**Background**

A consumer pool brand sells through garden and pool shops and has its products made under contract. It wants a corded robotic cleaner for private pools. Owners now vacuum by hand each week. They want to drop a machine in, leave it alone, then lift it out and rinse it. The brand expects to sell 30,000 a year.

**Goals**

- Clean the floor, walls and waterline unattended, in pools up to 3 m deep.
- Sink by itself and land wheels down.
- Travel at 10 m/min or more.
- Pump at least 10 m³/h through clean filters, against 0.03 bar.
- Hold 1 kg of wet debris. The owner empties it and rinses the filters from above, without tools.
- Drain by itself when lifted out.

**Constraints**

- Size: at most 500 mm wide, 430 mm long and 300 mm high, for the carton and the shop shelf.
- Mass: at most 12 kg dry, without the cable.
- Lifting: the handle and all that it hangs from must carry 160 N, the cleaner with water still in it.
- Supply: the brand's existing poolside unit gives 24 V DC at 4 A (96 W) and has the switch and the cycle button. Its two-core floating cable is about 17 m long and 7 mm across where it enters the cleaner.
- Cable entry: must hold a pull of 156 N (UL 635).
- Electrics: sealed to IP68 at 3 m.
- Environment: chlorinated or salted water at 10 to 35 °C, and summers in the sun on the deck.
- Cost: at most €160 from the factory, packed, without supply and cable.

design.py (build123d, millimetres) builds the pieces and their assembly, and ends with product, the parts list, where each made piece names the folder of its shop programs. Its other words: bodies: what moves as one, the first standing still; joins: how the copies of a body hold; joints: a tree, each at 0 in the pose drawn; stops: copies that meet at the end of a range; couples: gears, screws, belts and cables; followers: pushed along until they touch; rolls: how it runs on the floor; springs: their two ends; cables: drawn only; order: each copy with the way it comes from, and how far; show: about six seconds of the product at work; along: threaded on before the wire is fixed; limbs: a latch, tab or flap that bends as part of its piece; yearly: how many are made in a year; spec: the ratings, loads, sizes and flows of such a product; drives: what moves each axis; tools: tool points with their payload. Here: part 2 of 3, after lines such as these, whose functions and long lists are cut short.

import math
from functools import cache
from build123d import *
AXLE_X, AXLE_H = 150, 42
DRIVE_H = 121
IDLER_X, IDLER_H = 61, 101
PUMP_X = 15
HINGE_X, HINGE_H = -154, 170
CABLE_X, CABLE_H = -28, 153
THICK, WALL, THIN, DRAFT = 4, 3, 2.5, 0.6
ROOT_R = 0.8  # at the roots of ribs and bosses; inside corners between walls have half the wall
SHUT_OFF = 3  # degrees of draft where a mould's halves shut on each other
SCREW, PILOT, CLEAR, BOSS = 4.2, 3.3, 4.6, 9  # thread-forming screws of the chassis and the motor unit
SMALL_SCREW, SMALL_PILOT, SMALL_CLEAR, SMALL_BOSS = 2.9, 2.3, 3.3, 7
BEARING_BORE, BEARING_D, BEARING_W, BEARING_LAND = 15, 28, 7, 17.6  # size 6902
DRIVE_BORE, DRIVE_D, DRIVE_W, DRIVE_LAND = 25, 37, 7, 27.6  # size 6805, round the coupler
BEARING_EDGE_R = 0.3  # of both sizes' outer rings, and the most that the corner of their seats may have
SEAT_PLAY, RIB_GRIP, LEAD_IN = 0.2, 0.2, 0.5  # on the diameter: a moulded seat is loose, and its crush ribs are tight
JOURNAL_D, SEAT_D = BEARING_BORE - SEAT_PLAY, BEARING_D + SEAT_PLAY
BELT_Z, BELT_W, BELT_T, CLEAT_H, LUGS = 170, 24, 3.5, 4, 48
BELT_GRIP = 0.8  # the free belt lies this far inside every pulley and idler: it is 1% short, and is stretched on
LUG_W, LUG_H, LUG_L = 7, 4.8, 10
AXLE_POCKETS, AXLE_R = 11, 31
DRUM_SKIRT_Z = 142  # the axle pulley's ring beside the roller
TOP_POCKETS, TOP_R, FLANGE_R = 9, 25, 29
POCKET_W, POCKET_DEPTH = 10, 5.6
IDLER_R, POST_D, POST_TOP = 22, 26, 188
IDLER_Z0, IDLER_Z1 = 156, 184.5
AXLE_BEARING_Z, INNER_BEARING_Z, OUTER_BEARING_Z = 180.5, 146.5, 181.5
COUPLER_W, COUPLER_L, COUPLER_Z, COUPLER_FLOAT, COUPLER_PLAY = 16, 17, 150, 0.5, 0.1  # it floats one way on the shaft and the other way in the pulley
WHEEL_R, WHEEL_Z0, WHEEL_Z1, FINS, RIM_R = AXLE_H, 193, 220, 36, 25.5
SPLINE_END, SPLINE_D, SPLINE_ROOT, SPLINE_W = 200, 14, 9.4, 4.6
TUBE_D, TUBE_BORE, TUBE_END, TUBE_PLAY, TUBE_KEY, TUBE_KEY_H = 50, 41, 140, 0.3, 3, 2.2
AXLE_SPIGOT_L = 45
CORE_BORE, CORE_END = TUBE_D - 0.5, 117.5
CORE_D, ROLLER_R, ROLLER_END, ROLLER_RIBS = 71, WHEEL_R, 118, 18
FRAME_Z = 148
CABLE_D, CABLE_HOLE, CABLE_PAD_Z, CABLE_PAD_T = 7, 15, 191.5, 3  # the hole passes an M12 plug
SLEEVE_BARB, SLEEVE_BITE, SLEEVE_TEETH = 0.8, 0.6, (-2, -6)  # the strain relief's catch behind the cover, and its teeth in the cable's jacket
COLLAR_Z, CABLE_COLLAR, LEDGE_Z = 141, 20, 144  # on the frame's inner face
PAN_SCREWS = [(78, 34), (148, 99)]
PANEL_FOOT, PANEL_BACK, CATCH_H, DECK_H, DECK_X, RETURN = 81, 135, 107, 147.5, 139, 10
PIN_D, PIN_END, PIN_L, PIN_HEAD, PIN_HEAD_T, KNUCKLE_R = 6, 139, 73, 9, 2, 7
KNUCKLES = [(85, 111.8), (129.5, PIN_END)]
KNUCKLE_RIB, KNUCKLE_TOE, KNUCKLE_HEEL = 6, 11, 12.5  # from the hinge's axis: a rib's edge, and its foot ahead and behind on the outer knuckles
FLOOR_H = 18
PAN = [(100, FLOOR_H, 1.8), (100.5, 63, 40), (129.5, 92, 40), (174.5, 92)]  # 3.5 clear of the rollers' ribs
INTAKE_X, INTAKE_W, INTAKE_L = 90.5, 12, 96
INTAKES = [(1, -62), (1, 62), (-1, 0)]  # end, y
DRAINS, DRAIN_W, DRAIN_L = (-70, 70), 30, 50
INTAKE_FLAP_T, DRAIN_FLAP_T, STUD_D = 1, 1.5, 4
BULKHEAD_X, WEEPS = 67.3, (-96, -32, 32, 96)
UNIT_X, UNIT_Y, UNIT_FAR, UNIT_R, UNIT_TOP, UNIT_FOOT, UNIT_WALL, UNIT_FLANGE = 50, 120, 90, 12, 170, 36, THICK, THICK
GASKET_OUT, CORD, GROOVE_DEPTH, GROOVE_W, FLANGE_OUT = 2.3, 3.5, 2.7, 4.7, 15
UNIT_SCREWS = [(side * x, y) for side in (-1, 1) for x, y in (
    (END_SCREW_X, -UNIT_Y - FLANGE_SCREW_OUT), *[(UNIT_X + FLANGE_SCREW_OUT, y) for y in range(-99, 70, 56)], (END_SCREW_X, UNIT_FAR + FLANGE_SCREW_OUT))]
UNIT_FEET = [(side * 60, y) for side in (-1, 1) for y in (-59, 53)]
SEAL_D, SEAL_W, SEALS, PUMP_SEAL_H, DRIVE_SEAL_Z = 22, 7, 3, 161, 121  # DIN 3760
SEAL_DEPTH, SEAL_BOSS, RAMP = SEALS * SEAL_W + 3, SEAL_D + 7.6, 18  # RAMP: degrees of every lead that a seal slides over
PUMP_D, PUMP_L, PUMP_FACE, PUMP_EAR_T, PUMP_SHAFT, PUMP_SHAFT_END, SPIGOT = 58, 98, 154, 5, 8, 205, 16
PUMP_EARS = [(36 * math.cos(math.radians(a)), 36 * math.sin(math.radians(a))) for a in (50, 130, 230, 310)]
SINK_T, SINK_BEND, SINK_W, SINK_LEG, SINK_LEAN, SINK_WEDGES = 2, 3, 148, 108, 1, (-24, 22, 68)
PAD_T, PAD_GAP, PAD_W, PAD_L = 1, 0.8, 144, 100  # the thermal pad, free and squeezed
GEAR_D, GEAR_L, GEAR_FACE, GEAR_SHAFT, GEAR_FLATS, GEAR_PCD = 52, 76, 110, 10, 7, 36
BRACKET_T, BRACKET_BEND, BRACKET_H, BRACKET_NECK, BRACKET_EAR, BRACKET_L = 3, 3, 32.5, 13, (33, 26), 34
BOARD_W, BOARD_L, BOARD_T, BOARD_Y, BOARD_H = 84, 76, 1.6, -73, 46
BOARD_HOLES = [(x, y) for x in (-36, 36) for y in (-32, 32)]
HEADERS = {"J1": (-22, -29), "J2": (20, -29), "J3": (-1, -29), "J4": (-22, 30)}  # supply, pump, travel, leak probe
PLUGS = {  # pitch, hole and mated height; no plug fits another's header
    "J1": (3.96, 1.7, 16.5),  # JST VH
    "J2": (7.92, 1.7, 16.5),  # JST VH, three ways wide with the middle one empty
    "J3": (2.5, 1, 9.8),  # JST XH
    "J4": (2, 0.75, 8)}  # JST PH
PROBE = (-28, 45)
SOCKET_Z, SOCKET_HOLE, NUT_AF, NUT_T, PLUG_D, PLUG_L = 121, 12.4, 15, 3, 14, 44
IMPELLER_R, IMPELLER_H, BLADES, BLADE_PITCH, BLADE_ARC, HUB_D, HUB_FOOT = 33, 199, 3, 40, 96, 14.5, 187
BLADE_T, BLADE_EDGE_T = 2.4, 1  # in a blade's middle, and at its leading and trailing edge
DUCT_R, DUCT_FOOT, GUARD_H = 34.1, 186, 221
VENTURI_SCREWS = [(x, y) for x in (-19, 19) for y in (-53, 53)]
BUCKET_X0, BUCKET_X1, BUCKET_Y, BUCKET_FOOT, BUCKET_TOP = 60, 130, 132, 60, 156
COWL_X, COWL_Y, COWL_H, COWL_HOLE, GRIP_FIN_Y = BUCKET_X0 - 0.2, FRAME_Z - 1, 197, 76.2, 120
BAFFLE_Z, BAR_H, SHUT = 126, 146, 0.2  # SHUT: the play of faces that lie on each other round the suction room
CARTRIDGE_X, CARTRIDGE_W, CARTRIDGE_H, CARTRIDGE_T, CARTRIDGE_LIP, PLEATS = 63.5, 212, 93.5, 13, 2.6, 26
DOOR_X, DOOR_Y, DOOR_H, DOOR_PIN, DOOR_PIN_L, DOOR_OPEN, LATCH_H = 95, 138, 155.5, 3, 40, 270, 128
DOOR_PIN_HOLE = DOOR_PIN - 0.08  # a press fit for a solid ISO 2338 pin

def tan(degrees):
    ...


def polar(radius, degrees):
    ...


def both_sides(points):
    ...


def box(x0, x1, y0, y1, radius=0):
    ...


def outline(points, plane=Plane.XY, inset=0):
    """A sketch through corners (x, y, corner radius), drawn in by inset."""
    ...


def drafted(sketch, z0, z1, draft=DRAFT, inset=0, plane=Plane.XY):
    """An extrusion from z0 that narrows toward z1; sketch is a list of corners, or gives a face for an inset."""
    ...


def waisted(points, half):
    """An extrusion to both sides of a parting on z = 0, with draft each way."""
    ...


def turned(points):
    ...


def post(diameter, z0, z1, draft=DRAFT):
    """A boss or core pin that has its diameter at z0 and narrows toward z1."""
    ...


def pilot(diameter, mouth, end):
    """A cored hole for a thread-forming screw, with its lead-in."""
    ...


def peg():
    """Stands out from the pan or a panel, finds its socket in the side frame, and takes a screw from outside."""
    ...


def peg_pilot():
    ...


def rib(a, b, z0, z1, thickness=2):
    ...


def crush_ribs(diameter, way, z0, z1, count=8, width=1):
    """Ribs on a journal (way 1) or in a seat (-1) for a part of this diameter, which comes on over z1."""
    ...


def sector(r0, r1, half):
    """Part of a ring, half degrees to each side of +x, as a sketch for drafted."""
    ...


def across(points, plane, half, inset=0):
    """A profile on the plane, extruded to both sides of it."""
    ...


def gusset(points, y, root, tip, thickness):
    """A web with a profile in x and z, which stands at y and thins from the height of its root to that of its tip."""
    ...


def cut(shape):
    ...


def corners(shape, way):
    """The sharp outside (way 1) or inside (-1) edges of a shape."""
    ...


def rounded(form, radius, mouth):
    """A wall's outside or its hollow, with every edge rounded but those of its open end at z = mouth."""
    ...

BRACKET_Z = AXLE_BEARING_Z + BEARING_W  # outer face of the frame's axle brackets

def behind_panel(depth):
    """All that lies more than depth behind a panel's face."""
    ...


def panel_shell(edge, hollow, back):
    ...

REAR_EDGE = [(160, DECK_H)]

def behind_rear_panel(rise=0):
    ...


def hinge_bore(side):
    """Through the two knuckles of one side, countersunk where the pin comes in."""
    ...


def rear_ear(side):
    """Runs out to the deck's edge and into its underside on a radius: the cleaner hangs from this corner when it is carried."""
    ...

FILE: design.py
def knuckle_ribs(xs, flared):
    """Across a knuckle's stalk; on the outer knuckles, which take most of the handle's pull, they spread toward the deck."""
    foot, top, reach = DECK_H - 2, HINGE_H - 4, KNUCKLE_HEEL + 1 if flared else KNUCKLE_RIB
    ribs = [rib((x, foot), (x, top), -HINGE_X, -HINGE_X + way * reach) for x in xs for way in (-1, 1)]
    flare = [(foot, -KNUCKLE_TOE), (DECK_H - 0.5, -KNUCKLE_TOE), (DECK_H + 6.5, -KNUCKLE_RIB, 8), (top, -KNUCKLE_RIB),
             (top, KNUCKLE_RIB), (DECK_H + 11.5, KNUCKLE_RIB, 15), (DECK_H - 0.5, KNUCKLE_HEEL), (foot, KNUCKLE_HEEL)]
    return [one & across([(h, x - HINGE_X, *r) for h, x, *r in flare], Plane.YZ, FRAME_Z) for one in ribs] if flared else ribs


def make_rear_panel():
    with BuildPart() as panel:
        add(panel_shell(REAR_EDGE, REAR_EDGE, behind_rear_panel()))
        add([rear_ear(side) for side in (-1, 1)])
        cut(across([(DECK_H - 0.18, -HINGE_X), (DECK_H - 0.4, DECK_X - 1), (160, DECK_X - 1), (160, -HINGE_X)], Plane.YZ, 200))
        under_deck = across([(DECK_H - 1.5, DECK_X + 2), (DECK_H - 3.5, DECK_X + 2), (DECK_H - 19, 176), (DECK_H - 1.5, 176)], Plane.YZ, 200) & behind_panel(WALL / 2)
        for a, b in KNUCKLES:
            for x0, x1 in ((a, b), (-b, -a)):
                add([under_deck & rib((x, 120), (x, 150), 177, DECK_X, 2.4) for x in (x0 + 2, x1 - 2)])  # gussets
                with BuildPart() as knuckle:
                    barrel = [(0, x0 - 1), (KNUCKLE_R - 1.8, x0 - 1), (KNUCKLE_R, x0 + 0.8), (KNUCKLE_R, x1 - 0.8), (KNUCKLE_R - 1.8, x1 + 1), (0, x1 + 1)]  # its chamfers lead the washer in
                    add(Plane.YZ * Pos(HINGE_H, -HINGE_X) * turned(barrel))
                    add(across(box(DECK_H - 2, HINGE_H, -HINGE_X - 2, -HINGE_X + 2), Plane.YZ, 150))
                    add(drafted(box(x0, x1, 100, 200), -HINGE_X, -HINGE_X + 9).fuse(drafted(box(x0, x1, 100, 200), -HINGE_X, -HINGE_X - 9)), mode=Mode.INTERSECT)
                    add(knuckle_ribs((x0 + 2, x1 - 2), flared=b == PIN_END))
        cut([hinge_bore(side) for side in (-1, 1)])
    return panel.part


def over_pan(depth):
    """All above the pan's inner face, moved down by depth."""
    return across(both_sides([*PAN[:-1], (230, PAN[-1][1]), (230, 200)]), Plane.XZ, 200, -depth)


def intake(end, y, out=0):
    return box(end * INTAKE_X - INTAKE_W / 2 - out, end * INTAKE_X + INTAKE_W / 2 + out, y - INTAKE_L / 2 - out, y + INTAKE_L / 2 + out, 3 + out)


def studs(width, length):
    """Where a flap's two studs lie, from the middle of the opening that it shuts."""
    return [(-width / 2 - 1.5, side * (length / 2 + 8)) for side in (-1, 1)]


def make_pan():
    cheek = both_sides([(150, 0), (160, 60), (160, 106, 4), (128, 106, 8), (93, 71, 20), (92.5, 43, 3), (76, 41, 6)])
    with BuildPart() as pan:
        add((over_pan(THICK) - over_pan(0)) & across(box(-PAN[-1][0], PAN[-1][0], 0, 200), Plane.XZ, FRAME_Z))
        add((across(cheek, Plane.XZ, FRAME_Z) & over_pan(1)) - drafted(box(-200, 200, WALL - FRAME_Z - 0.2, FRAME_Z - WALL + 0.2), 110, 0))
        fillet([e for e in corners(pan.part, -1) if e.bounding_box().size.Y < 2], 1)
        for side in (-1, 1):
            add(rib((side * 40, 1 - FRAME_Z), (side * 40, FRAME_Z - 1), FLOOR_H - 1, FLOOR_H + 3.5, 2.3))
            add(rib((side * BULKHEAD_X, 0.1 - FRAME_Z), (side * BULKHEAD_X, FRAME_Z - 0.1), FLOOR_H - 1, BUCKET_FOOT, 2.8))  # carries the bucket, and closes the suction room under it
        fillet([e for e in corners(pan.part, -1) if e.length > FRAME_Z], ROOT_R)
        for end, y in INTAKES:  # seats for the bucket's spouts
            add((drafted(intake(end, y, THIN + 2.6), 10, FLOOR_H + 4) & over_pan(1)) - drafted(intake(end, y, THIN + 0.3), FLOOR_H, FLOOR_H + 5, -8))
        with Locations(*UNIT_FEET):
            add(post(BOSS + 0.35, FLOOR_H - 1, UNIT_FOOT - UNIT_FLANGE))
            cut(pilot(PILOT, UNIT_FOOT - UNIT_FLANGE, FLOOR_H))
        for end, y in INTAKES:
            cut(drafted(intake(end, y), FLOOR_H + 0.01, FLOOR_H - THICK - 1))
        cut([drafted(box(*sorted((side * 71.5, side * 76)), y - 22, y + 22, 2), FLOOR_H + 1, 10) for side in (-1, 1) for y in WEEPS])  # flood and drain the two ends
        for y in DRAINS:
            for y0, y1 in ((y - DRAIN_L / 2, y - 1.5), (y + 1.5, y + DRAIN_L / 2)):
                cut(drafted(box(-DRAIN_W / 2, DRAIN_W / 2, y0, y1, 3), FLOOR_H + 1, 10))
            with Locations(*[(a, y + b, FLOOR_H) for a, b in studs(DRAIN_W, DRAIN_L)]):
                Hole(STUD_D / 2, 5)
        with Locations(*[Pos(x, 0, h) * Rot(side * 90, 0, 0) for x, h in both_sides(PAN_SCREWS) for side in (-1, 1)]):
            add(peg())
            cut(peg_pilot())
    return pan.part


def flap(width, length, thickness, floor):
    """A rubber leaf on z = 0 with a stiff spine, and two barbed studs that snap through the floor under it."""
    x, r = studs(width, length)[0][0], STUD_D / 2
    with BuildPart() as leaf:
        extrude(outline(box(x - 2.5, width / 2 + 2.5, -length / 2 - 3, length / 2 + 3, 2)), thickness)
        extrude(outline(box(x - 2.6, x + 2.8, -length / 2 - 12, length / 2 + 12, 2)), 3)
        with Locations(*studs(width, length)):
            add(turned([(0, 0), (r, 0), (r, -floor), (r + 0.6, -floor), (r + 0.6, -floor - 0.4), (r - 0.8, -floor - 3), (0, -floor - 3)]))
    return leaf.part


def make_intake_flap():
    return flap(INTAKE_W, INTAKE_L, INTAKE_FLAP_T, THIN)


def make_drain_flap():
    return flap(DRAIN_W, DRAIN_L, DRAIN_FLAP_T, THICK)


# ---- Belts, pulleys, rollers and wheels

def belt_path(inset=0):
    """The free belt's pitch line, anticlockwise from the middle of its lower run; inset moves it toward the lugs."""
    half = BELT_T / 2 - inset
    wheels = both_sides([(AXLE_X, AXLE_H, AXLE_R + half - BELT_GRIP), (IDLER_X, IDLER_H, half + BELT_GRIP - IDLER_R - CLEAT_H - BELT_T), (0, DRIVE_H, TOP_R + half - BELT_GRIP)])
    runs = []
    for (x0, y0, r0), (x1, y1, r1) in zip(wheels[-1:] + wheels, wheels):
        heading = math.atan2(y1 - y0, x1 - x0) - math.asin((r1 - r0) / math.hypot(x1 - x0, y1 - y0))
        right = Vector(math.sin(heading), -math.cos(heading))
        runs.append((Vector(x0, y0) + right * r0, Vector(x1, y1) + right * r1))
    middle = (runs[0][0] + runs[0][1]) / 2
    runs = [(middle, runs[0][1]), *runs[1:], (runs[0][0], middle)]
    edges = [Edge.make_line(*runs[0])]
    for (start, end), following in zip(runs, runs[1:]):
        edges += [Edge.make_tangent_arc(end, end - start, following[0]), Edge.make_line(*following)]
    return Wire(edges)


@cache
def belt_places(shift):
    """One place a pitch along the belt, with x along it and y toward the lugs."""
    path = belt_path()
    spots = [(k + shift) % LUGS / LUGS for k in range(LUGS)]
    return [Location(Plane(origin=path @ t, x_dir=path % t, z_dir=(0, 0, 1))) for t in spots]


def pulley_turn(x, h):
    """The angle at which a pulley at x, h takes a lug in its first pocket."""
    spots = [place.position - Vector(x, h) for place in belt_places(0)]
    seated = sorted((s for s in spots if s.length < min(s.length for s in spots) + 0.01), key=lambda s: s.Y)
    lug = seated[len(seated) // 2]
    return math.degrees(math.atan2(lug.Y, lug.X))


def make_belt():
    """Stretched on, it has about 40 N of tension in each run."""
    band, edge = BELT_T / 2, BELT_W / 2
    tread = 0.1 - band - CLEAT_H
    lug = waisted([(-LUG_W / 2 - 0.3, 0.5), (LUG_W / 2 + 0.3, 0.5), (LUG_W / 2 - 0.7, band + LUG_H, 2.6), (0.7 - LUG_W / 2, band + LUG_H, 2.6)], LUG_L / 2)
    cleat = waisted([(-1.8, -0.5), (1.8, -0.5), (0.9, tread), (-0.9, tread)], edge - 0.5)
    bar = drafted([(-6, 0), (6, 0), (5, tread + 0.4), (-5, tread + 0.4)], -1.4, 1.4, 0)
    outer, inner = (Solid.make_loft([Pos(0, 0, z) * belt_path(way * (band - abs(z) * tan(DRAFT))) for z in (-edge, 0, edge)], ruled=True) for way in (-1, 1))
    with BuildPart() as belt:
        add(outer - inner)
        add([place * lug for place in belt_places(0)] + [place * bar for place in belt_places(0.3)[1::2]]
            + [place * cleat for place in belt_places(0.3)[::2] + belt_places(0.75)[::2] + belt_places(0.85)[1::2]], clean=False)
    return belt.part


def pocket(radius, inset=0):
    """The room for one lug in a pulley's rim, toward +x."""
    return [(radius + 3, POCKET_W / 2 + 0.7), (radius - POCKET_DEPTH, POCKET_W / 2 - 1.3, 3), (radius - POCKET_DEPTH, 1.3 - POCKET_W / 2, 3), (radius + 3, -POCKET_W / 2 - 0.7)]


def pockets(radius, count, z0, z1, draft, inset=0):
    return [Rot(0, 0, 360 * k / count) * drafted(pocket(radius), z0, z1, draft, inset) for k in range(count)]


def spline(inset):
    """Four keys on the stub that carries a wheel."""
    arm = [(SPLINE_D / 2 - 0.4, -SPLINE_W / 2), (SPLINE_D / 2 - 0.4, SPLINE_W / 2), (SPLINE_ROOT / 2 - 0.7, SPLINE_W / 2), (SPLINE_W / 2, SPLINE_ROOT / 2 - 0.7)]
    return outline([tuple(Vector(*p).rotate(Axis.Z, a))[:2] for a in range(0, 360, 90) for p in arm], inset=inset)


DRUM_WEB, DRUM_Z1 = BELT_Z - LUG_L / 2 - 1.5, BELT_Z + BELT_W / 2 + 1
DRUM_PARTING_R, DRUM_PARTING_Z = AXLE_R + 0.15, 154.5  # the mould's seam and its gate lie between frame and belt


def make_axle_pulley():
    """Its long spigot is pressed into the roller's tube, so that tube and pulleys are one stiff axle between two bearings."""
    journal, land, cup, spigot, tip = JOURNAL_D / 2, BEARING_LAND / 2, AXLE_R - POCKET_DEPTH - 2.3, (TUBE_BORE - SEAT_PLAY) / 2, TUBE_END - AXLE_SPIGOT_L
    taper, crest = AXLE_SPIGOT_L * tan(DRAFT), (TUBE_BORE + RIB_GRIP) / 2
    ridge = [(spigot - 1.2, TUBE_END), (crest, TUBE_END), (crest, TUBE_END - 6), (crest - 0.22, tip + 15), (crest, tip + 10), (crest, tip + 4), (spigot - taper - 0.1, tip + 1.2), (spigot - 1.2, tip + 1.2)]
    with BuildPart() as pulley:
        revolve(outline([(cup - 0.3, DRUM_WEB - THIN), (AXLE_R, DRUM_WEB - THIN), (AXLE_R - 0.25, DRUM_Z1), (cup, DRUM_Z1)], Plane.XZ), Axis.Z)
        cut(pockets(AXLE_R, AXLE_POCKETS, DRUM_WEB, DRUM_Z1 + 1, -DRAFT))
        with PolarLocations(0, AXLE_POCKETS, 180 / AXLE_POCKETS):
            cut(drafted(box(cup - 2, AXLE_R - 2.4, -1.5, 1.5), DRUM_Z1, DRUM_WEB))
        revolve(outline([(AXLE_R - 2.3, DRUM_WEB - THIN), (AXLE_R - 2.1, DRUM_SKIRT_Z), (AXLE_R - 0.1, DRUM_SKIRT_Z), (DRUM_PARTING_R, DRUM_PARTING_Z), (AXLE_R, DRUM_WEB - THIN)], Plane.XZ), Axis.Z)
        revolve(outline([  # cup, spigot for the roller's tube, and the hollow stub
            (cup - 0.3, DRUM_WEB - THIN), (cup + 2.7, DRUM_WEB - THIN), (cup + 2.4, TUBE_END), (spigot, TUBE_END), (spigot - taper, tip + 1), (spigot - taper - 0.6, tip),
            (spigot + taper - 2.9, tip), (spigot - 2.9, TUBE_END), (9.5, TUBE_END), (5.6, AXLE_BEARING_Z - 3), (4.5, AXLE_BEARING_Z - 1), (4.4, BRACKET_Z - 3), (0, BRACKET_Z - 3), (0, BRACKET_Z - 0.2),
            (journal - 0.3, BRACKET_Z - 0.2), (journal, BRACKET_Z - 0.6), (journal, AXLE_BEARING_Z), (land, AXLE_BEARING_Z), (land + 0.1, AXLE_BEARING_Z - 5), (12.2, TUBE_END + 2.8), (cup - 0.5, TUBE_END + 2.8)], Plane.XZ), Axis.Z)
        add(crush_ribs(BEARING_BORE, 1, AXLE_BEARING_Z, BRACKET_Z - 0.3))
        with PolarLocations(0, 8, 22.5):  # crush ribs, which bear at both their ends
            add(gusset(ridge, 0, TUBE_END, tip, 2.4))
        add(drafted(spline, BRACKET_Z - 0.2, SPLINE_END))
        with PolarLocations(15.2, 4, 45):  # let the roller's tube flood
            cut(post(4, TUBE_END + 3, TUBE_END))
        cut(pilot(PILOT, SPLINE_END, BRACKET_Z - 3))
        with PolarLocations(spigot, 4):  # grooves for the tube's keys, walled behind
            add(drafted(box(-TUBE_KEY_H - 2.9, -1.5, -TUBE_KEY / 2 - 2.7, TUBE_KEY / 2 + 2.7), TUBE_END, tip))
            cut(drafted(box(-TUBE_KEY_H - 0.65, 2, -TUBE_KEY / 2 - 0.6, TUBE_KEY / 2 + 0.6), tip, TUBE_END))
    return pulley.part


def make_top_pulley():
    journal, land, cup = JOURNAL_D / 2, BEARING_LAND / 2, TOP_R - POCKET_DEPTH - 2.2
    inner, outer, reach = INNER_BEARING_Z + DRIVE_W - BELT_Z, OUTER_BEARING_Z - BELT_Z, BELT_W / 2 + WALL
    hub, mouth, floor = (DRIVE_BORE - SEAT_PLAY) / 2, INNER_BEARING_Z - BELT_Z, COUPLER_Z + COUPLER_L + COUPLER_PLAY - BELT_Z
    wide, long = (COUPLER_W + COUPLER_PLAY) / 2, COUPLER_W / 2 + COUPLER_FLOAT
    with BuildPart() as half:
        revolve(outline([(land - 1, 0), (TOP_R, 0), (TOP_R, BELT_W / 2 + 0.4), (FLANGE_R, BELT_W / 2 + 1), (FLANGE_R, reach), (cup + 0.15, reach), (cup, 1.5), (land - 1, 1.5)], Plane.XZ), Axis.Z)
        cut([p & post(2 * TOP_R, -1, reach + 1, 0) for p in pockets(TOP_R, TOP_POCKETS, 0, reach, -DRAFT)])
        with PolarLocations(0, TOP_POCKETS, 180 / TOP_POCKETS):
            cut(drafted(box(cup - 2, TOP_R - 2.4, -1.3, 1.3), reach, 1.5))
    with BuildPart() as pulley:
        add(half)
        mirror(about=Plane.XY)
        revolve(outline([(0, mouth), (hub - 0.5, mouth), (hub - 0.08, mouth + 0.4), (hub + 0.2, 0), (land, 0), (land - 0.2, outer - 0.1), (journal, outer - 0.1),
                         (journal, outer + BEARING_W - 0.4), (journal - 0.4, outer + BEARING_W), (5, outer + BEARING_W), (4.8, floor + WALL), (0, floor + WALL)], Plane.XZ), Axis.Z)
        with PolarLocations(0, 8, 22.5):  # the inner bearing's shoulder
            add(rib((hub - 1, 0), (DRIVE_LAND / 2 + 0.2, 0), 0, inner + 0.1))
        add(crush_ribs(DRIVE_BORE, 1, inner + 0.1, mouth + 0.2) + crush_ribs(BEARING_BORE, 1, outer - 0.1, outer + BEARING_W - 0.2))
        cut(drafted(box(-wide, wide, -long, long, 2), floor, mouth, -0.5))
        cut(drafted(box(-wide, wide, -long, long, 2), mouth + 1, mouth, -35))
    return pulley.part


def make_drive_coupler():
    """An Oldham slider: it spreads the torque over the pulley's socket, and passes no side load to the shaft and its seals."""
    half, slot, long = COUPLER_W / 2, (GEAR_FLATS + COUPLER_PLAY) / 2, GEAR_SHAFT / 2 + COUPLER_FLOAT
    with BuildPart() as coupler:
        extrude(outline(box(-half, half, -half, half, 2.5)), COUPLER_L)
        extrude(outline(box(-long, long, -slot, slot, 1)), COUPLER_L, mode=Mode.SUBTRACT)
    return coupler.part


def flatted(diameter, z0, z1, draft=0):
    """A shaft's end, or its bore, with a flat 1 deep toward +x."""
    return post(diameter, z0, z1, draft) & drafted(box(-diameter, diameter / 2 - 1, -diameter, diameter), z0, z1, draft)


def make_idler():
    bore = POST_D / 2 + 0.4
    with BuildPart() as idler:
        revolve(outline([(bore + LEAD_IN, IDLER_Z0), (bore + 2.3, IDLER_Z0), (bore + 2.6, IDLER_Z1 - THIN), (IDLER_R - 2.7, IDLER_Z1 - THIN), (IDLER_R - 2.3, IDLER_Z0), (IDLER_R + 0.1, IDLER_Z0),
                         (IDLER_R - 0.2, IDLER_Z1, 1), (18.6, IDLER_Z1), (18.4, IDLER_Z1 - 0.5), (17.4, IDLER_Z1 - 0.5), (17.2, IDLER_Z1), (bore - 0.3, IDLER_Z1), (bore, IDLER_Z0 + LEAD_IN)], Plane.XZ), Axis.Z)
    return idler.part


def inner_ring_of(bore, outside, width):
    r, land, middle = bore / 2, (2 * bore + outside) / 6, width / 2
    with BuildPart() as ring:
        revolve(outline([(r, 0, 0.3), (land, 0), (land, middle - 1.2), (land - 0.6, middle - 0.6), (land - 0.6, middle + 0.6), (land, middle + 1.2), (land, width), (r, width, 0.3)], Plane.XZ), Axis.Z)
    return ring.part


def outer_ring_of(bore, outside, width):
    """With the ring of balls."""
    r, balls, land, middle = outside / 2, (2 * bore + outside) / 6 + 0.05, (bore + 2 * outside) / 6, width / 2
    with BuildPart() as ring:
        revolve(outline([(balls, middle + 1.15), (balls - 0.6, middle + 0.55), (balls - 0.6, middle - 0.55), (balls, middle - 1.15), (balls, 0.3), (land, 0.3), (land, 0),
                         (r, 0, BEARING_EDGE_R), (r, width, BEARING_EDGE_R), (land, width), (land, width - 0.3), (balls, width - 0.3)], Plane.XZ), Axis.Z)
    return ring.part


def make_bearing_inner():
    return inner_ring_of(BEARING_BORE, BEARING_D, BEARING_W)


def make_bearing_outer():
    return outer_ring_of(BEARING_BORE, BEARING_D, BEARING_W)


def make_drive_bearing_inner():
    return inner_ring_of(DRIVE_BORE, DRIVE_D, DRIVE_W)


def make_drive_bearing_outer():
    return outer_ring_of(DRIVE_BORE, DRIVE_D, DRIVE_W)


def make_roller_tube():
    with BuildPart() as tube:
        with BuildSketch():
            Circle(TUBE_D / 2)
            Circle(TUBE_BORE / 2, mode=Mode.SUBTRACT)
            with PolarLocations(TUBE_BORE / 2, 4):  # keys that enter the pulleys' spigots
                Rectangle(2 * TUBE_KEY_H, TUBE_KEY)
        extrude(amount=TUBE_END - TUBE_PLAY, both=True)
    return tube.part


def make_roller_core():
    """Reticulated open-cell polyether foam, bare at both ends: it soaks, and gives no lift."""
    with BuildPart() as core:
        with BuildSketch():
            Circle(CORE_D / 2)
            Circle(CORE_BORE / 2, mode=Mode.SUBTRACT)
        extrude(amount=CORE_END, both=True)
    return core.part


def make_roller_sleeve():
    step = 360 / ROLLER_RIBS
    with BuildPart() as sleeve:
        with BuildSketch():
            add(outline([p for k in range(ROLLER_RIBS) for p in ((*polar(ROLLER_R + 1.15, k * step), 5), (*polar(ROLLER_R - 3.05, (k + 0.5) * step), 3))]))
            Circle(CORE_D / 2 - 0.25, mode=Mode.SUBTRACT)
        extrude(amount=ROLLER_END, both=True)
    return sleeve.part


HUB_FACE = SPLINE_END + 3


def make_wheel_hub():
    with BuildPart() as hub:
        revolve(outline([(0, BRACKET_Z + 0.1), (BEARING_LAND / 2, BRACKET_Z + 0.1), (BEARING_LAND / 2 + 0.3, 197), (RIM_R - 3, 197), (RIM_R - 2.8, WHEEL_Z0), (RIM_R, WHEEL_Z0), (RIM_R - 0.3, WHEEL_Z1 - 2), (RIM_R - 2.5, WHEEL_Z1 - 2),
                         (RIM_R - 3.2, 199.5, 2), (9.6, 199.5, 2), (7.6, HUB_FACE + 3.5, 1), (5.2, HUB_FACE + 3.5), (5, HUB_FACE), (0, HUB_FACE)], Plane.XZ), Axis.Z)
        cut(drafted(spline, BRACKET_Z, SPLINE_END, inset=-0.15))
        cut(post(CLEAR, SPLINE_END, HUB_FACE + 1, 0))
    return hub.part


def make_tyre():
    fin = across([(30, WHEEL_Z0), (WHEEL_R, WHEEL_Z0), (WHEEL_R - 0.1, WHEEL_Z0 + 12, 12), (36.5, WHEEL_Z1 - 6, 6), (29.5, WHEEL_Z1 - 3)], Plane.XZ, 3) & drafted(box(20, 50, -1.4, 1.4), WHEEL_Z0, WHEEL_Z1, 1.3)
    with BuildPart() as tyre:
        revolve(outline([(RIM_R, WHEEL_Z0), (32.5, WHEEL_Z0), (32.2, WHEEL_Z1 - 6, 6), (29.5, WHEEL_Z1, 1.5), (RIM_R - 2.3, WHEEL_Z1, 0.6), (RIM_R - 2.5, WHEEL_Z1 - 2), (RIM_R - 0.3, WHEEL_Z1 - 2)], Plane.XZ), Axis.Z)
        with PolarLocations(0, FINS):
            add(fin)
    return tyre.part


# ---- Sealed motor unit

UNIT = box(-UNIT_X, UNIT_X, -UNIT_Y, UNIT_FAR, UNIT_R)
UNIT_SPREAD = (UNIT_TOP - UNIT_FOOT) * tan(1)  # by which the housing is wider at its foot
ROOF = UNIT_TOP - UNIT_WALL
BRACKET_TOP, SINK_TOP = DRIVE_H + BRACKET_H, PUMP_FACE + SINK_T
INNER_WALL_X = UNIT_X - UNIT_WALL + (UNIT_TOP - SINK_TOP) * tan(1)  # at the heat sink's bend
SINK_X = PUMP_X + INNER_WALL_X - PAD_GAP
NUT_Z = UNIT_Y - UNIT_WALL + 0.15 - NUT_T
BRACKET_SCREWS = [(side * BRACKET_EAR[0], BRACKET_EAR[1] - GEAR_FACE - BRACKET_T) for side in (-1, 1)]
GEAR_SCREWS = [polar(GEAR_PCD / 2, a) for a in (45, 135, 225, 315)]
NEAR = Rot(90, 0, 0)  # places a piece of a side on the right, the cable's side
FAR = Rot(0, 0, 180) * NEAR


def unit_form(inset):
    return drafted(UNIT, UNIT_FOOT - inset, UNIT_TOP - inset, 1, inset - UNIT_SPREAD - inset * tan(1))


def seal_bore(floor, hole_end):
    """A cylindrical 22 H8 seat for three DIN 3760 seals, which the water presses against its shoulder, and under it the pilot for the motor's spigot."""
    r, mouth, lead = SEAL_D / 2, floor + SEAL_DEPTH, 2.5
    return turned([(0, mouth), (r + lead * tan(RAMP), mouth), (r, mouth - lead), (r, floor), (SPIGOT / 2 + 0.05, floor), (SPIGOT / 2 + 0.05, hole_end), (0, hole_end)])


def nut_pocket():
    """Two rails and a stop on the wall's inside: the socket's nut drops in and can't turn."""
    flat, back, wall = NUT_AF / 2 + 0.1, 0.3 - NUT_Z, 2 - UNIT_Y
    rail = [(flat, wall), (flat + THIN, wall), (flat + THIN, back + 2.2), (flat - 1.2, back + 2.2), (flat - 1.2, back), (flat, back)]
    rails = [drafted([(CABLE_X + side * x, y) for x, y in rail], ROOF + 1, CABLE_H - 7) for side in (-1, 1)]
    return [*rails, rib((CABLE_X, wall), (CABLE_X, back), ROOF + 1, CABLE_H + NUT_AF / math.sqrt(3))]

def make_motor_housing():
    flange_top = UNIT_FOOT + UNIT_FLANGE
    hung = [*[(PUMP_X + x, y, SINK_TOP) for x, y in PUMP_EARS], *[(x, y, BRACKET_TOP) for x, y in BRACKET_SCREWS]]
    with BuildPart() as housing:
        add(unit_form(0))
        fillet(housing.faces().sort_by(Axis.Z)[-1].edges(), 1.5 * UNIT_WALL)
        extrude(outline(UNIT, Plane.XY.offset(UNIT_FOOT), -FLANGE_OUT), UNIT_FLANGE, taper=1)
        add(NEAR * Pos(0, DRIVE_H) * post(SEAL_BOSS, UNIT_Y - 1, DRIVE_SEAL_Z + SEAL_DEPTH))
        add(Pos(PUMP_X, 0) * post(SEAL_BOSS - 0.4, UNIT_TOP - 1, PUMP_SEAL_H + SEAL_DEPTH))
        fillet(corners(housing.part, -1), UNIT_WALL / 2)
        for side in (-1, 1):
            slope = [(side * x, h) for x, h in ((UNIT_X - 2, UNIT_FOOT + 1), (UNIT_X + 8, UNIT_FOOT + 1), (UNIT_X + 2.5, ROOF - 4), (UNIT_X - 2, ROOF - 4))]
            add([gusset(slope, y, UNIT_FOOT, ROOF, 4.5) for y in (-86, -74)])  # a pair of ribs on each long wall
        cut(rounded(unit_form(UNIT_WALL), UNIT_WALL / 2, UNIT_FOOT - UNIT_WALL))
        add(Pos(PUMP_X, 0) * post(SEAL_D + 7, ROOF + 1, SINK_TOP))
        add([Pos(PUMP_X + x, y) * post(BOSS, ROOF + 1, SINK_TOP + 0.3) for x, y in VENTURI_SCREWS])
        add([Pos(x, y) * post(BOSS + 0.3, ROOF + 1, foot) for x, y, foot in hung])
        fillet(corners(housing.part, -1), ROOT_R)
        add(NEAR * Pos(CABLE_X, CABLE_H) * post(19, UNIT_Y - 1, SOCKET_Z, 3))
        add(nut_pocket())
        cut([drafted(box(*sorted((side * 5, side * 37)), 8 - UNIT_Y, -66, 3), UNIT_TOP, UNIT_TOP - 0.6, 10) for side in (-1, 1)])  # recesses for the labels
        cut(Pos(PUMP_X, 0) * seal_bore(PUMP_SEAL_H, SINK_TOP - 1))
        cut([Pos(PUMP_X + x, y) * pilot(PILOT, UNIT_TOP, UNIT_TOP - 11) for x, y in VENTURI_SCREWS])  # blind from outside, so that no screw breaks the seal
        cut([Pos(x, y) * pilot(PILOT, foot, ROOF + 0.5) for x, y, foot in hung])
        cut(NEAR * Pos(0, DRIVE_H) * seal_bore(DRIVE_SEAL_Z, UNIT_Y - 6))
        cut(NEAR * Pos(CABLE_X, CABLE_H) * post(SOCKET_HOLE, SOCKET_Z + 1.5, UNIT_Y - UNIT_WALL))
        with Locations(*[(x, y, flange_top) for x, y in UNIT_SCREWS + UNIT_FEET]):
            cut(post(CLEAR + 0.1, -UNIT_FLANGE, 0.1))
    return housing.part


def unit_ring(out0, out1, z0, z1):
    """A ring between two distances outside the housing's top outline, drafted toward z1."""
    return drafted(UNIT, z0, z1, inset=-out1) - drafted(UNIT, z0, z1, -DRAFT, -out0)


PROBE_H = UNIT_FOOT + 7


def make_motor_base():
    under = UNIT_FOOT - UNIT_FLANGE
    with BuildPart() as base:
        add(drafted(UNIT, UNIT_FOOT, under, inset=-FLANGE_OUT))
        add(unit_ring(UNIT_SPREAD - UNIT_WALL - 2.8, UNIT_SPREAD - UNIT_WALL - 0.4, UNIT_FOOT, UNIT_FOOT + 5))  # lip that centres the housing
        add(unit_ring(GASKET_OUT - 3.5, GASKET_OUT + 2.7, under, under - 1.5))
        for y in range(-95, 66, 40):
            add(rib((-UNIT_X, y), (UNIT_X, y), under, under - 7, THIN))
        for x in (-20, 20):
            add(rib((x, -UNIT_Y), (x, UNIT_FAR), under, under - 7, THIN))
        tip_x, tip_h = PUMP_X - SINK_X + SINK_T - SINK_LEG * tan(SINK_LEAN), SINK_TOP - SINK_LEG
        wedge = [(tip_x - 0.3, UNIT_FOOT), (tip_x, tip_h), (tip_x + 3.5, tip_h + 9), (tip_x + 5, tip_h + 9), (tip_x + 10, UNIT_FOOT)]
        add([gusset(wedge, y, UNIT_FOOT, tip_h + 10, THIN) for y in SINK_WEDGES])  # press the heat sink's leg to its pad as the unit shuts
        cut(unit_ring(GASKET_OUT - GROOVE_W / 2, GASKET_OUT + GROOVE_W / 2, UNIT_FOOT, UNIT_FOOT - GROOVE_DEPTH))
        with Locations(*UNIT_SCREWS):
            add(post(BOSS, under, under - 9))
            cut(pilot(PILOT + 0.1, UNIT_FOOT, under - 9))
        with Locations(*UNIT_FEET):
            cut(post(CLEAR + 0.1, UNIT_FOOT, under))
        for x, y, top in [(*PROBE, PROBE_H), *[(x, BOARD_Y + y, BOARD_H) for x, y in BOARD_HOLES]]:  # the board stands clear of a leak that the probe finds
            add(Pos(x, y) * post(SMALL_BOSS, UNIT_FOOT, top))
            cut(Pos(x, y) * pilot(SMALL_PILOT, top, top - 8.6))
    return base.part


def make_o_ring():
    """Stretched by 3% on to the groove's inner wall, where it stays."""
    with BuildPart() as ring:
        path = outline(UNIT, inset=(GROOVE_W - CORD) / 2 - GASKET_OUT).outer_wire()
        with BuildSketch(Plane(origin=path @ 0, z_dir=path % 0)):
            Circle(CORD / 2)
        sweep(path=path)
    return ring.part


def shaft_seal(shaft):
    """Air side on z = 0; the sprung lip faces the water at +z. Its hollow is packed with waterproof grease, on which the lip ahead of it runs."""
    r, room, w = shaft / 2, (SEAL_D - shaft) / 2, SEAL_W
    case = [(r + a * room, b * w) for a, b in ((0.93, 0), (1, 0.1), (1, 0.9), (0.93, 1), (0.76, 1), (0.72, 0.95), (0.72, 0.28))]
    lip = [(r + a * w, b * w) for a, b in ((0.3, 0.28), (0.25, 0.42), (0.4, 0.6), (0.36, 0.88), (0.23, 0.95), (0, 0.72), (0.205, 0.28), (0.22, 0))]
    with BuildPart() as seal:
        revolve(outline(case + lip, Plane.XZ), Axis.Z)
    return seal.part


def make_pump_seal():
    return shaft_seal(PUMP_SHAFT)


def make_drive_seal():
    return shaft_seal(GEAR_SHAFT)


def make_pump_motor():
    """Mounting face on z = 0."""
    r, spigot = PUMP_D / 2, PUMP_SEAL_H - 1 - PUMP_FACE
    with BuildPart() as motor:
        revolve(outline([(0, -PUMP_L - 7), (11, -PUMP_L - 7, 1.5), (11, -PUMP_L), (r, -PUMP_L, 3), (r, -PUMP_EAR_T), (r + 1, -PUMP_EAR_T), (r + 1, 0), (SPIGOT / 2, 0), (SPIGOT / 2, spigot, 0.8),
                         (PUMP_SHAFT / 2 + 0.05, spigot), (PUMP_SHAFT / 2 + 0.05, -PUMP_L), (0, -PUMP_L)], Plane.XZ), Axis.Z)
        with BuildSketch(Plane.XY.offset(-PUMP_EAR_T)):
            for x, y in PUMP_EARS:
                SlotCenterPoint((x * 0.88, y * 0.88), (x, y), 10)
        extrude(amount=PUMP_EAR_T)
        with Locations(*PUMP_EARS):
            Hole(CLEAR / 2)
        with Locations((-14, -8, -PUMP_L - 2), (-14, 8, -PUMP_L - 2)):  # terminals
            Box(5, 5, 5)
    return motor.part


def motor_shaft(diameter, start, end, flat, flat_start, flat_sides):
    """A shaft with a cone at its end, and flats that run out in a ramp, so that no edge meets a seal's lip."""
    r, cone = diameter / 2, 0.8
    ramp = [(r + 1, flat_start - (r + 1 - flat) / tan(RAMP)), (r + 1, end), (flat, end), (flat, flat_start)]
    with BuildPart() as shaft:
        revolve(outline([(0, start), (r, start), (r, end - cone / tan(RAMP)), (r - cone, end), (0, end)], Plane.XZ), Axis.Z)
        cut([Rot(0, 0, side) * across(ramp, Plane.XZ, r) for side in flat_sides])
    return shaft.part


def make_pump_shaft():
    end = PUMP_SHAFT_END - PUMP_FACE
    with BuildPart() as shaft:
        add(motor_shaft(PUMP_SHAFT, 0.05 - PUMP_L, end, PUMP_SHAFT / 2 - 1, HUB_FOOT - PUMP_FACE, (0,)))
        with Locations((0, 0, end)):
            Hole(2, 10)
    return shaft.part


def make_gearmotor():
    """Mounting face on z = 0; the spigot passes the bracket and enters the housing's pilot, which centres the shaft in its seals."""
    r, spigot = GEAR_D / 2, DRIVE_SEAL_Z - 1 - GEAR_FACE
    with BuildPart() as motor:
        revolve(outline([(0, -GEAR_L), (r - 2, -GEAR_L, 2), (r - 2, -30), (r, -30), (r, 0, 1), (SPIGOT / 2, 0), (SPIGOT / 2, spigot, 0.8), (GEAR_SHAFT / 2 + 0.05, spigot), (GEAR_SHAFT / 2 + 0.05, -25), (0, -25)], Plane.XZ), Axis.Z)
        with Locations(*GEAR_SCREWS):
            Hole(2, 9)
        with Locations(*[(x, -r + 1, 6 - GEAR_L) for x in (-6, 6)]):  # terminals
            Box(5, 6, 5)
    return motor.part


def make_gearmotor_shaft():
    return motor_shaft(GEAR_SHAFT, -24.95, COUPLER_Z + COUPLER_L - 0.5 - GEAR_FACE, GEAR_FLATS / 2, COUPLER_Z - GEAR_FACE, (90, 270))


def make_motor_bracket():
    """The plate lies on z = 0 round the shaft; the foot rises along z."""
    r, ear_x, ear_z = GEAR_D / 2, *BRACKET_EAR
    inside, outside = BRACKET_H - BRACKET_T, BRACKET_T + BRACKET_BEND
    with BuildPart() as bracket:
        with BuildSketch():
            Circle(r)
            Circle(SPIGOT / 2 + 0.1, mode=Mode.SUBTRACT)
            with Locations(*GEAR_SCREWS):
                Circle(CLEAR / 2, mode=Mode.SUBTRACT)
        extrude(amount=BRACKET_T)
        neck = [(20, 0), (BRACKET_H, 0, outside), (BRACKET_H, 20), (inside, 20), (inside, BRACKET_T, BRACKET_BEND), (20, BRACKET_T)]
        extrude(outline(neck, Plane.YZ), BRACKET_NECK, both=True)
        with BuildSketch(Plane.XZ.offset(-BRACKET_H)):
            add(outline(box(-ear_x - 8, ear_x + 8, 2 * ear_z - BRACKET_L, BRACKET_L, 4)))
            with Locations((-ear_x, ear_z), (ear_x, ear_z)):
                Circle(CLEAR / 2, mode=Mode.SUBTRACT)
        extrude(amount=BRACKET_T)
    return bracket.part


def make_heat_sink():
    """Lies on the pump motor's face; the base's wedges hold its leg against the thermal pad on the housing's rear wall, which the pool cools. With the inside air that is 1.5 K/W, or 31 K."""
    out = SINK_LEG * tan(SINK_LEAN)
    section = [(PUMP_D / 2, 0), (-SINK_X, 0, SINK_BEND + SINK_T), (-SINK_X - out, SINK_LEG), (SINK_T - SINK_X - out, SINK_LEG), (SINK_T * (1 - tan(SINK_LEAN)) - SINK_X, SINK_T, SINK_BEND), (PUMP_D / 2, SINK_T)]
    with BuildPart() as sink:
        extrude(outline(section, Plane.XZ), SINK_W / 2, both=True)
        fillet([e for e in sink.edges() if e.length < SINK_T + 0.1], 3)
        with Locations((0, 0, SINK_T)):
            Hole(SPIGOT / 2 + 0.1, SINK_T)
            with Locations(*PUMP_EARS):
                Hole(CLEAR / 2, SINK_T)
    return sink.part


def make_thermal_pad():
    with BuildPart() as pad:
        Box(PAD_T, PAD_W, PAD_L, align=(Align.MAX, Align.CENTER, Align.MIN))
    return pad.part


def make_control_board():
    with BuildPart() as board:
        with BuildSketch():
            Rectangle(BOARD_W, BOARD_L)
            with Locations(*BOARD_HOLES):
                Circle(1.6, mode=Mode.SUBTRACT)
            for name, at in HEADERS.items():
                pitch, hole, height = PLUGS[name]
                with Locations(at):
                    with GridLocations(pitch, 0, 2, 1):
                        Circle(hole / 2, mode=Mode.SUBTRACT)
        extrude(amount=BOARD_T)
    return board.part


def header(name, width, depth):
    """A keyed two-pole header with its latching plug in it."""
    pitch, hole, height = PLUGS[name]
    with BuildPart() as plug:
        Box(width, depth, height, align=(Align.CENTER, Align.CENTER, Align.MIN))
        with Locations((0, depth / 2, height * 0.6)):
            Box(width / 2, 3, height * 0.6)
    return plug.part


def make_power_plug():  # JST VH
    return header("J1", 7.9, 8.5)


def make_pump_plug():  # JST VH
    return header("J2", 11.8, 8.5)


def make_travel_plug():  # JST XH
    return header("J3", 7.4, 5.8)


def make_probe_plug():  # JST PH
    return header("J4", 5.9, 4.5)


def make_leak_probe():
    with BuildPart() as probe:
        extrude(outline(box(-5, 5, -6, 16, 2)), 3)
        Hole(SMALL_CLEAR / 2)
        with Locations((-2.5, 11), (2.5, 11)):
            add(post(1.5, 0, UNIT_FOOT + 0.5 - PROBE_H, 0))
    return probe.part


PLUG_NOSE = [(0, -6), (4.2, -6), (4.7, -5), (4.7, -2), (5.1, -0.6), (4.7, 0), (4.7, 3)]  # with the bead of its latch


def make_socket():  # M12 push-pull
    with BuildPart() as socket:
        with BuildSketch():
            RegularPolygon(8.5, 6, major_radius=False)
        extrude(amount=3)
        add(post(12, 0, -13, 0))
        cut(turned([*[(r and r + 0.02, z) for r, z in PLUG_NOSE], (0, 3)]))
    return socket.part


def make_socket_nut():
    with BuildPart() as nut:
        with BuildSketch():
            RegularPolygon(NUT_AF / 2, 6, major_radius=False, rotation=30)
            Circle(6, mode=Mode.SUBTRACT)
        extrude(amount=NUT_T)
    return nut.part


def make_cable_plug():  # M12 push-pull
    with BuildPart() as plug:
        revolve(outline([*PLUG_NOSE, (PLUG_D / 2 - LEAD_IN, 3), (PLUG_D / 2, 3 + LEAD_IN), (PLUG_D / 2, PLUG_L - 8), (4.6, PLUG_L), (0, PLUG_L)], Plane.XZ), Axis.Z)
    return plug.part


def make_cable_sleeve():
    """A split bush: it is closed round the cable and pushed into the cover last, where its teeth bite the cable's jacket and take its pull."""
    r, bore, t = CABLE_HOLE / 2, CABLE_D / 2 - 0.2, CABLE_PAD_T
    teeth = [point for z in SLEEVE_TEETH for point in ((bore, z + 2), (CABLE_D / 2 - SLEEVE_BITE, z), (bore, z - 0.2))]
    with BuildPart() as sleeve:
        revolve(outline([(bore, -t - 7), (r - 1, -t - 7), (r + SLEEVE_BARB, -t - 0.6), (r + SLEEVE_BARB, -t), (r, -t), (r, 0), (r + 1, 0), (r + 1, 1.2, 0.8), (5, 2), (4.5, 7), (bore, 7), *teeth], Plane.XZ), Axis.Z)
    return sleeve.part


def make_blanking_plug():  # shuts the left frame's cable hole
    r, t = CABLE_HOLE / 2, FRAME_Z + THICK - LEDGE_Z
    with BuildPart() as plug:
        revolve(outline([(0, 0), (r - 1.4, 0), (r - 1.4, -t - 3), (r - 0.6, -t - 3), (r + 0.7, -t - 0.5), (r + 0.7, -t), (r, -t), (r, 0), (r + 1.7, 0), (r + 1.7, 1.5, 1), (0, 1.5)], Plane.XZ), Axis.Z)
    return plug.part


def blade_section(angle, r0, r1, z0, z1):
    """A radial section of a helical blade, z0 to z1 about its middle surface."""
    way, middle = Vector(*polar(1, angle)), IMPELLER_H - BLADE_PITCH * angle / 360
    return outline(box(r0, r1, middle + z0, middle + z1), Plane(origin=(0, 0, 0), x_dir=way, z_dir=way.cross(Vector(0, 0, 1))))


def blade_sweep(r0, r1, z0, z1, thinning=0):
    """Over a blade's arc, with ends that lean; both faces curve in toward the ends, each by thinning."""
    sections = [(BLADE_ARC / 2 * t, thinning * t * t) for t in (0.4 * k for k in range(-3, 4))]
    sweep = Solid.make_loft([blade_section(angle, r0, r1, z0 + less, z1 - less).outer_wire() for angle, less in sections])
    return sweep & drafted(sector(3, IMPELLER_R + 10, BLADE_ARC / 2), HUB_FOOT, PUMP_SHAFT_END + 8, SHUT_OFF, -1)


def make_impeller():
    top = PUMP_SHAFT_END + WALL
    with BuildPart() as blade:
        add(blade_sweep(5.5, IMPELLER_R + 2, -BLADE_T / 2, BLADE_T / 2, (BLADE_T - BLADE_EDGE_T) / 2))
        add(post(2 * IMPELLER_R, HUB_FOOT, top + 5, 0), mode=Mode.INTERSECT)
    with BuildPart() as root:  # the hub under a blade, which narrows downward
        add(blade_sweep(5.8, HUB_D, -25, 0))
        add(post(HUB_D + 1.2, top, HUB_FOOT), mode=Mode.INTERSECT)
    with BuildPart() as impeller:
        add(post(HUB_D, HUB_FOOT, top))
        with PolarLocations(0, BLADES):
            add(blade)
            add(root)
        cut(flatted(PUMP_SHAFT + 0.45, HUB_FOOT, PUMP_SHAFT_END, DRAFT))
        cut(post(4.3, PUMP_SHAFT_END, top, 0))
    return impeller.part


BELL_R, FOOT_R = 41, 41.8


def make_venturi():
    top, seat = GUARD_H + 6, COWL_H - THIN - SHUT
    vane = across([(FOOT_R + 0.1, UNIT_TOP + WALL - 0.5), (49, UNIT_TOP + WALL - 0.5), (48.5, DUCT_FOOT), (43, COWL_H - 4), (BELL_R - 1.2, COWL_H - 4), (BELL_R - 1, DUCT_FOOT + 1), (BELL_R - 0.1, DUCT_FOOT + 0.2)], Plane.XZ, 3)
    vane &= drafted(box(20, 60, -1.5, 1.5), UNIT_TOP, top)
    with BuildPart() as venturi:
        revolve(outline([(BELL_R - 3.1, DUCT_FOOT), (BELL_R, DUCT_FOOT), (BELL_R - 0.1, seat), (BELL_R - 1.9, seat), (BELL_R - 2, seat - 3), (DUCT_R + 3.3, seat - 3),  # a rim on which the cowl shuts
                         (DUCT_R + 2.9, top, 1), (DUCT_R + 0.1, top), (DUCT_R, GUARD_H + 0.5), (DUCT_R + 0.35, DUCT_FOOT + 5.5, 7)], Plane.XZ), Axis.Z)
        for r in (4, 14, 24.5):
            revolve(outline([(r - 1.1, GUARD_H + 0.5), (r + 1.1, GUARD_H + 0.5), (r + 1, top - 0.5), (r - 1, top - 0.5)], Plane.XZ), Axis.Z)
        with PolarLocations(0, 8):
            add(rib((4, 0), (DUCT_R + 1.5, 0), GUARD_H + 0.5, top - 0.5))
        for side in (90, -90):
            add(Rot(0, 0, side) * drafted(sector(FOOT_R, 63, 36), UNIT_TOP, UNIT_TOP + WALL))
            add([Rot(0, 0, side + a) * vane for a in (-32, -16, 0, 16, 32)])
            add([Rot(0, 0, side + a) * rib((BELL_R - 2.9, 0), (BELL_R - 0.2, 0), DUCT_FOOT + 0.1, UNIT_TOP + 0.5, 2.4) for a in range(45, 136, 15)])  # bars against fingers
        with Locations(*[(x, y, UNIT_TOP + WALL) for x, y in VENTURI_SCREWS]):
            Hole(CLEAR / 2, 4)
    return venturi.part


# ---- Filter bucket: a chamber ahead of the motor unit and one behind it, joined by a cowl
# With the pan's bulkheads and the frames' baffles it closes the room from which the pump draws, so that the water must come through the cartridges.

ENDS = (Pos(), Rot(0, 0, 180))
BUCKET_FLOOR = BUCKET_FOOT + THIN
BAR_X = COWL_X + (DOOR_H - BAR_H) * tan(DRAFT)
JAMB_Y, JAMB_BEVEL, JAMB_FLARE = CARTRIDGE_W / 2 - 7, 15, 25  # the jambs spread toward the floor over this height
LUG_T, RAIL_ROOT = 5, 0.5
DOOR_LUGS = [(DOOR_X + side * DOOR_PIN_L / 2, DOOR_X + side * (DOOR_PIN_L / 2 - LUG_T)) for side in (-1, 1)]


def chamber_plan(x0, x1, half, back=1.5):
    return [(x0, -half, back), (x1, -half, 6), (x1, half, 6), (x0, half, back)]


def chamber_form(inset):
    profile = [(40, BUCKET_FOOT), (102.8, BUCKET_FOOT, 4), (103.2, 67, 4), (BUCKET_X1 + 5, 102), (BUCKET_X1 + 5, 220), (40, 220)]
    return across(profile, Plane.XZ, 150, inset) & drafted(chamber_plan(BUCKET_X0, BUCKET_X1, BUCKET_Y, 1.5 + inset), BUCKET_TOP + inset, 50, inset=inset - inset * tan(DRAFT))


def cartridge_window():
    """Its halves outside and inside a plane that leans from the bar to the floor's edge; the jambs are bevelled away from that plane, which gives both their draft."""
    def section(deep, z, flare=0):
        x, near = BAR_X + (BAR_H - z) * tan(SHUT_OFF), JAMB_Y + flare
        far = near + abs(deep) * tan(JAMB_BEVEL)
        return outline([(x, -near), (x + deep, -far), (x + deep, far), (x, near)], Plane.XY.offset(z)).outer_wire()
    outside = [section(-6, BUCKET_FOOT - 1, JAMB_FLARE * tan(SHUT_OFF)), section(-6, BUCKET_FOOT - 1 + JAMB_FLARE), section(-6, BAR_H)]
    return [Solid.make_loft(sections, ruled=True) for sections in (outside, [section(6, BUCKET_FLOOR), section(6, BUCKET_TOP + 2)])]


def cowl_form(inset):
    form = drafted(box(-COWL_X, COWL_X, -COWL_Y, COWL_Y, THIN + 1.5), DOOR_H - inset, COWL_H - inset, inset=inset)
    return rounded(form, 1.5 * THIN - inset, DOOR_H - inset)


def cowl_notch():
    """Sits over the collar round the cable's plug."""
    return NEAR * Pos(CABLE_X, CABLE_H) * post(CABLE_COLLAR + SHUT, COWL_Y - 4, FRAME_Z + 1, 0)


def make_filter_bucket():
    rail_x, rail_y = CARTRIDGE_X + CARTRIDGE_T + 0.35, CARTRIDGE_W / 2 + 0.4
    rail = [(BUCKET_X0 + 1.3, rail_y), (rail_x, rail_y, ROOT_R), (rail_x, rail_y - 6), (rail_x + 3.2, rail_y - 6), (rail_x + 3.2, rail_y + 3.2, 3), (BUCKET_X0 + 1.3, rail_y + 3.2)]
    with BuildPart() as chamber:
        add(chamber_form(0))
        cut(rounded(chamber_form(THIN), THIN / 2, BUCKET_TOP + THIN))
        add([drafted([(x, side * y, *r) for x, y, *r in rail], BUCKET_FLOOR - 1, BUCKET_TOP - 6) for side in (-1, 1)])  # rails for the cartridge
        fillet([e for e in corners(chamber.part, -1) if e.length > 50], RAIL_ROOT)
        cut(cartridge_window())
        for side in (-1, 1):
            add(drafted(box(COWL_X - 2, BUCKET_X0 + 2, *sorted((side * (CARTRIDGE_W / 2 - 5.5), side * (BAFFLE_Z - 1.2)))), BUCKET_TOP, BAR_H))
        for x in (-6, 6):  # the door's latch catches under these ribs
            add(rib((DOOR_X + x, 1.5 - BUCKET_Y), (DOOR_X + x, -BUCKET_Y - 4), BUCKET_TOP - 0.5, LATCH_H, THIN))
        lug = [(BUCKET_Y - 1.5, DOOR_H - 4.2), (DOOR_Y + 3.9, DOOR_H - 4, 3), (DOOR_Y + 4, DOOR_H), (DOOR_Y + 3.9, DOOR_H + 4, 3), (DOOR_Y - 3.9, DOOR_H + 4, 3), (DOOR_Y - 4, DOOR_H), (BUCKET_Y - 1.5, DOOR_H)]
        for xs in DOOR_LUGS:
            add(across(lug, Plane.YZ, 150) & Pos(0, 0, DOOR_H) * waisted(box(*sorted(xs), 100, 160), 15))
        cut(Plane.YZ * Pos(DOOR_Y, DOOR_H) * post(DOOR_PIN_HOLE, 60, 130, 0))
    with BuildPart() as bucket:
        add(cowl_form(0) - cowl_form(THIN))
        with Locations(*ENDS):
            add(across([(COWL_X - THIN, DOOR_H), (COWL_X, DOOR_H), (BAR_X, BAR_H), (BAR_X - THIN, BAR_H)], Plane.XZ, BAFFLE_Z - 2))  # the cowl's wall runs on as a bar, on which the cartridge's head shuts
            for y, reach in ((rail_y + 1.6, 53), (BAFFLE_Z - 2.6, 42)):  # gussets that hang the chamber on the cowl's roof
                slope = [(COWL_X - 1.5, BAR_H), (COWL_X - 1.5, COWL_H - 2), (reach, COWL_H - 2), (reach + 0.5, BUCKET_TOP + 6), (COWL_X - 4.5, BAR_H)]
                add([gusset(slope, side * y, COWL_H, BAR_H - 1, 2.8) for side in (-1, 1)])
            add(rib((-45, GRIP_FIN_Y), (45, GRIP_FIN_Y), COWL_H, COWL_H + 22, THIN))  # one grip for each hand
            add([rib((x, GRIP_FIN_Y - 4), (x, GRIP_FIN_Y + 4), COWL_H, COWL_H + 20) for x in (-42, -14, 14, 42)])
        fillet([e for e in corners(bucket.part, -1) if e.center().Z > COWL_H - 1], ROOT_R)
        fillet([e for e in corners(bucket.part, -1) if BUCKET_TOP < e.center().Z < COWL_H - 1 and e.bounding_box().size.Y < 1], ROOT_R)
        cut(Pos(PUMP_X, 0) * turned([(0, COWL_H - THIN), (COWL_HOLE / 2 + 1, COWL_H - THIN), (COWL_HOLE / 2, COWL_H - THIN / 2), (COWL_HOLE / 2 + 0.05, COWL_H), (0, COWL_H)]))
        with Locations(*ENDS):
            cut(cowl_notch())
            add(chamber)
        add([drafted(intake(end, y, THIN), BUCKET_FOOT + 0.5, FLOOR_H + SHUT) for end, y in INTAKES])
        fillet([e for e in corners(bucket.part, -1) if e.center().Z < BUCKET_FOOT + 0.5], THIN / 2)
        for end, y in INTAKES:
            cut(drafted(intake(end, y), BUCKET_FLOOR, FLOOR_H))
            with Locations(*[(end * (INTAKE_X + a), y + b, BUCKET_FLOOR) for a, b in studs(INTAKE_W, INTAKE_L)]):
                Hole(STUD_D / 2, 4)
    return bucket.part


LATCH_Y = -BUCKET_Y - 2.2  # inner face of the door's latch


def latch_window():
    return drafted(box(DOOR_X - 9.4, DOOR_X + 9.4, LATCH_Y - 5, -BUCKET_Y - 0.5), BUCKET_TOP + 4, LATCH_H - 0.2, SHUT_OFF)


def make_filter_door():
    """Swings right over, and hangs against the chamber's end."""
    under, top = BUCKET_TOP + 0.1, BUCKET_TOP + 0.1 + THIN
    with BuildPart() as door:
        extrude(outline(chamber_plan(COWL_X + 0.4, BUCKET_X1 + 1, BUCKET_Y + 0.5), Plane.XY.offset(under)), THIN)
        head = CARTRIDGE_X + CARTRIDGE_T - CARTRIDGE_H * tan(DRAFT)
        add(drafted(box(head, head + 2.8, -96, 96), under, under - 5, 8))  # wedges the cartridge's head against the wall
        add(rib((BUCKET_X1 - THIN - 1.6, -96), (BUCKET_X1 - THIN - 1.6, 96), under, under - 5))
        for x in (BUCKET_X0 + 10, BUCKET_X1 - 12):
            add(rib((x, -112), (x, 112), top, top + 3))
        for side in (-1, 1):
            x = DOOR_X + side * (DOOR_PIN_L / 2 - LUG_T - 1.7)
            ear = [(BUCKET_Y - 2, under + 0.4), (DOOR_Y - 4, under + 0.4), (DOOR_Y - 3.8, DOOR_H - 4, 3), (DOOR_Y + 3.8, DOOR_H - 4, 3), (DOOR_Y + 4, under + 0.4), (DOOR_Y + 3.9, top + 0.9, 2), (BUCKET_Y - 2, top + 0.9)]
            add(across(ear, Plane.YZ, 150) & Pos(0, 0, under + 0.4) * waisted(box(x - 1.5, x + 1.5, 100, 160), 9))
        latch = [(-BUCKET_Y, under), (LATCH_Y, under), (LATCH_Y - 0.3, LATCH_H - 1.5), (LATCH_Y - 1.5, LATCH_H - 5), (LATCH_Y - 2, LATCH_H - 5), (LATCH_Y - 2.3, under + 0.4), (LATCH_Y - 2.2, top), (-BUCKET_Y, top)]
        add(across(latch, Plane.YZ, 150) & Pos(0, 0, under + 0.4) * waisted(box(DOOR_X - 14, DOOR_X + 14, -160, -100), 36))
        cut(latch_window())
        cut(Plane.YZ * Pos(DOOR_Y, DOOR_H) * post(DOOR_PIN + 0.25, 60, 130, 0))
    return door.part


CARTRIDGE = box(-CARTRIDGE_W / 2, CARTRIDGE_W / 2, 0, CARTRIDGE_H, 3)


def cartridge_hollow():
    return rounded(drafted([(x, y, THIN + 1.5) for x, y, r in CARTRIDGE], CARTRIDGE_T, THIN, inset=THIN), THIN / 2, CARTRIDGE_T)


def make_cartridge_frame():
    """Its braces lie on z = 0, toward the motor unit."""
    with BuildPart() as frame:
        add(rounded(drafted(CARTRIDGE, CARTRIDGE_T, 0), 1.5, CARTRIDGE_T))  # clears the radii of the bucket's corners
        add(drafted(box(0.2 - JAMB_Y, JAMB_Y - 0.2, CARTRIDGE_H - THIN, CARTRIDGE_H - 0.18), 2, -CARTRIDGE_LIP))  # lip that reaches the bucket's bar
        cut(cartridge_hollow())
        with BuildSketch():
            with Locations((0, CARTRIDGE_H / 2)):
                with GridLocations(33, 39, 6, 2):
                    RectangleRounded(30, 36, 2)
        extrude(amount=THIN, mode=Mode.SUBTRACT)
    return frame.part


def make_filter_pleats():
    half, deep = CARTRIDGE_W / 2 - THIN - 0.3, CARTRIDGE_T - THIN - 1.6
    folds = [(half * (k / PLEATS - 1), deep * (k % 2)) for k in range(2 * PLEATS + 1)]
    with BuildPart() as pleats:
        extrude(outline(folds + [(x, z + 1.4) for x, z in folds[::-1]], Plane.XZ), CARTRIDGE_H / 2 - THIN - 0.15, both=True)
        add(Pos(0, -CARTRIDGE_H / 2, -THIN) * cartridge_hollow(), mode=Mode.INTERSECT)  # the folds' ends give way to the frame's radii
    return pleats.part
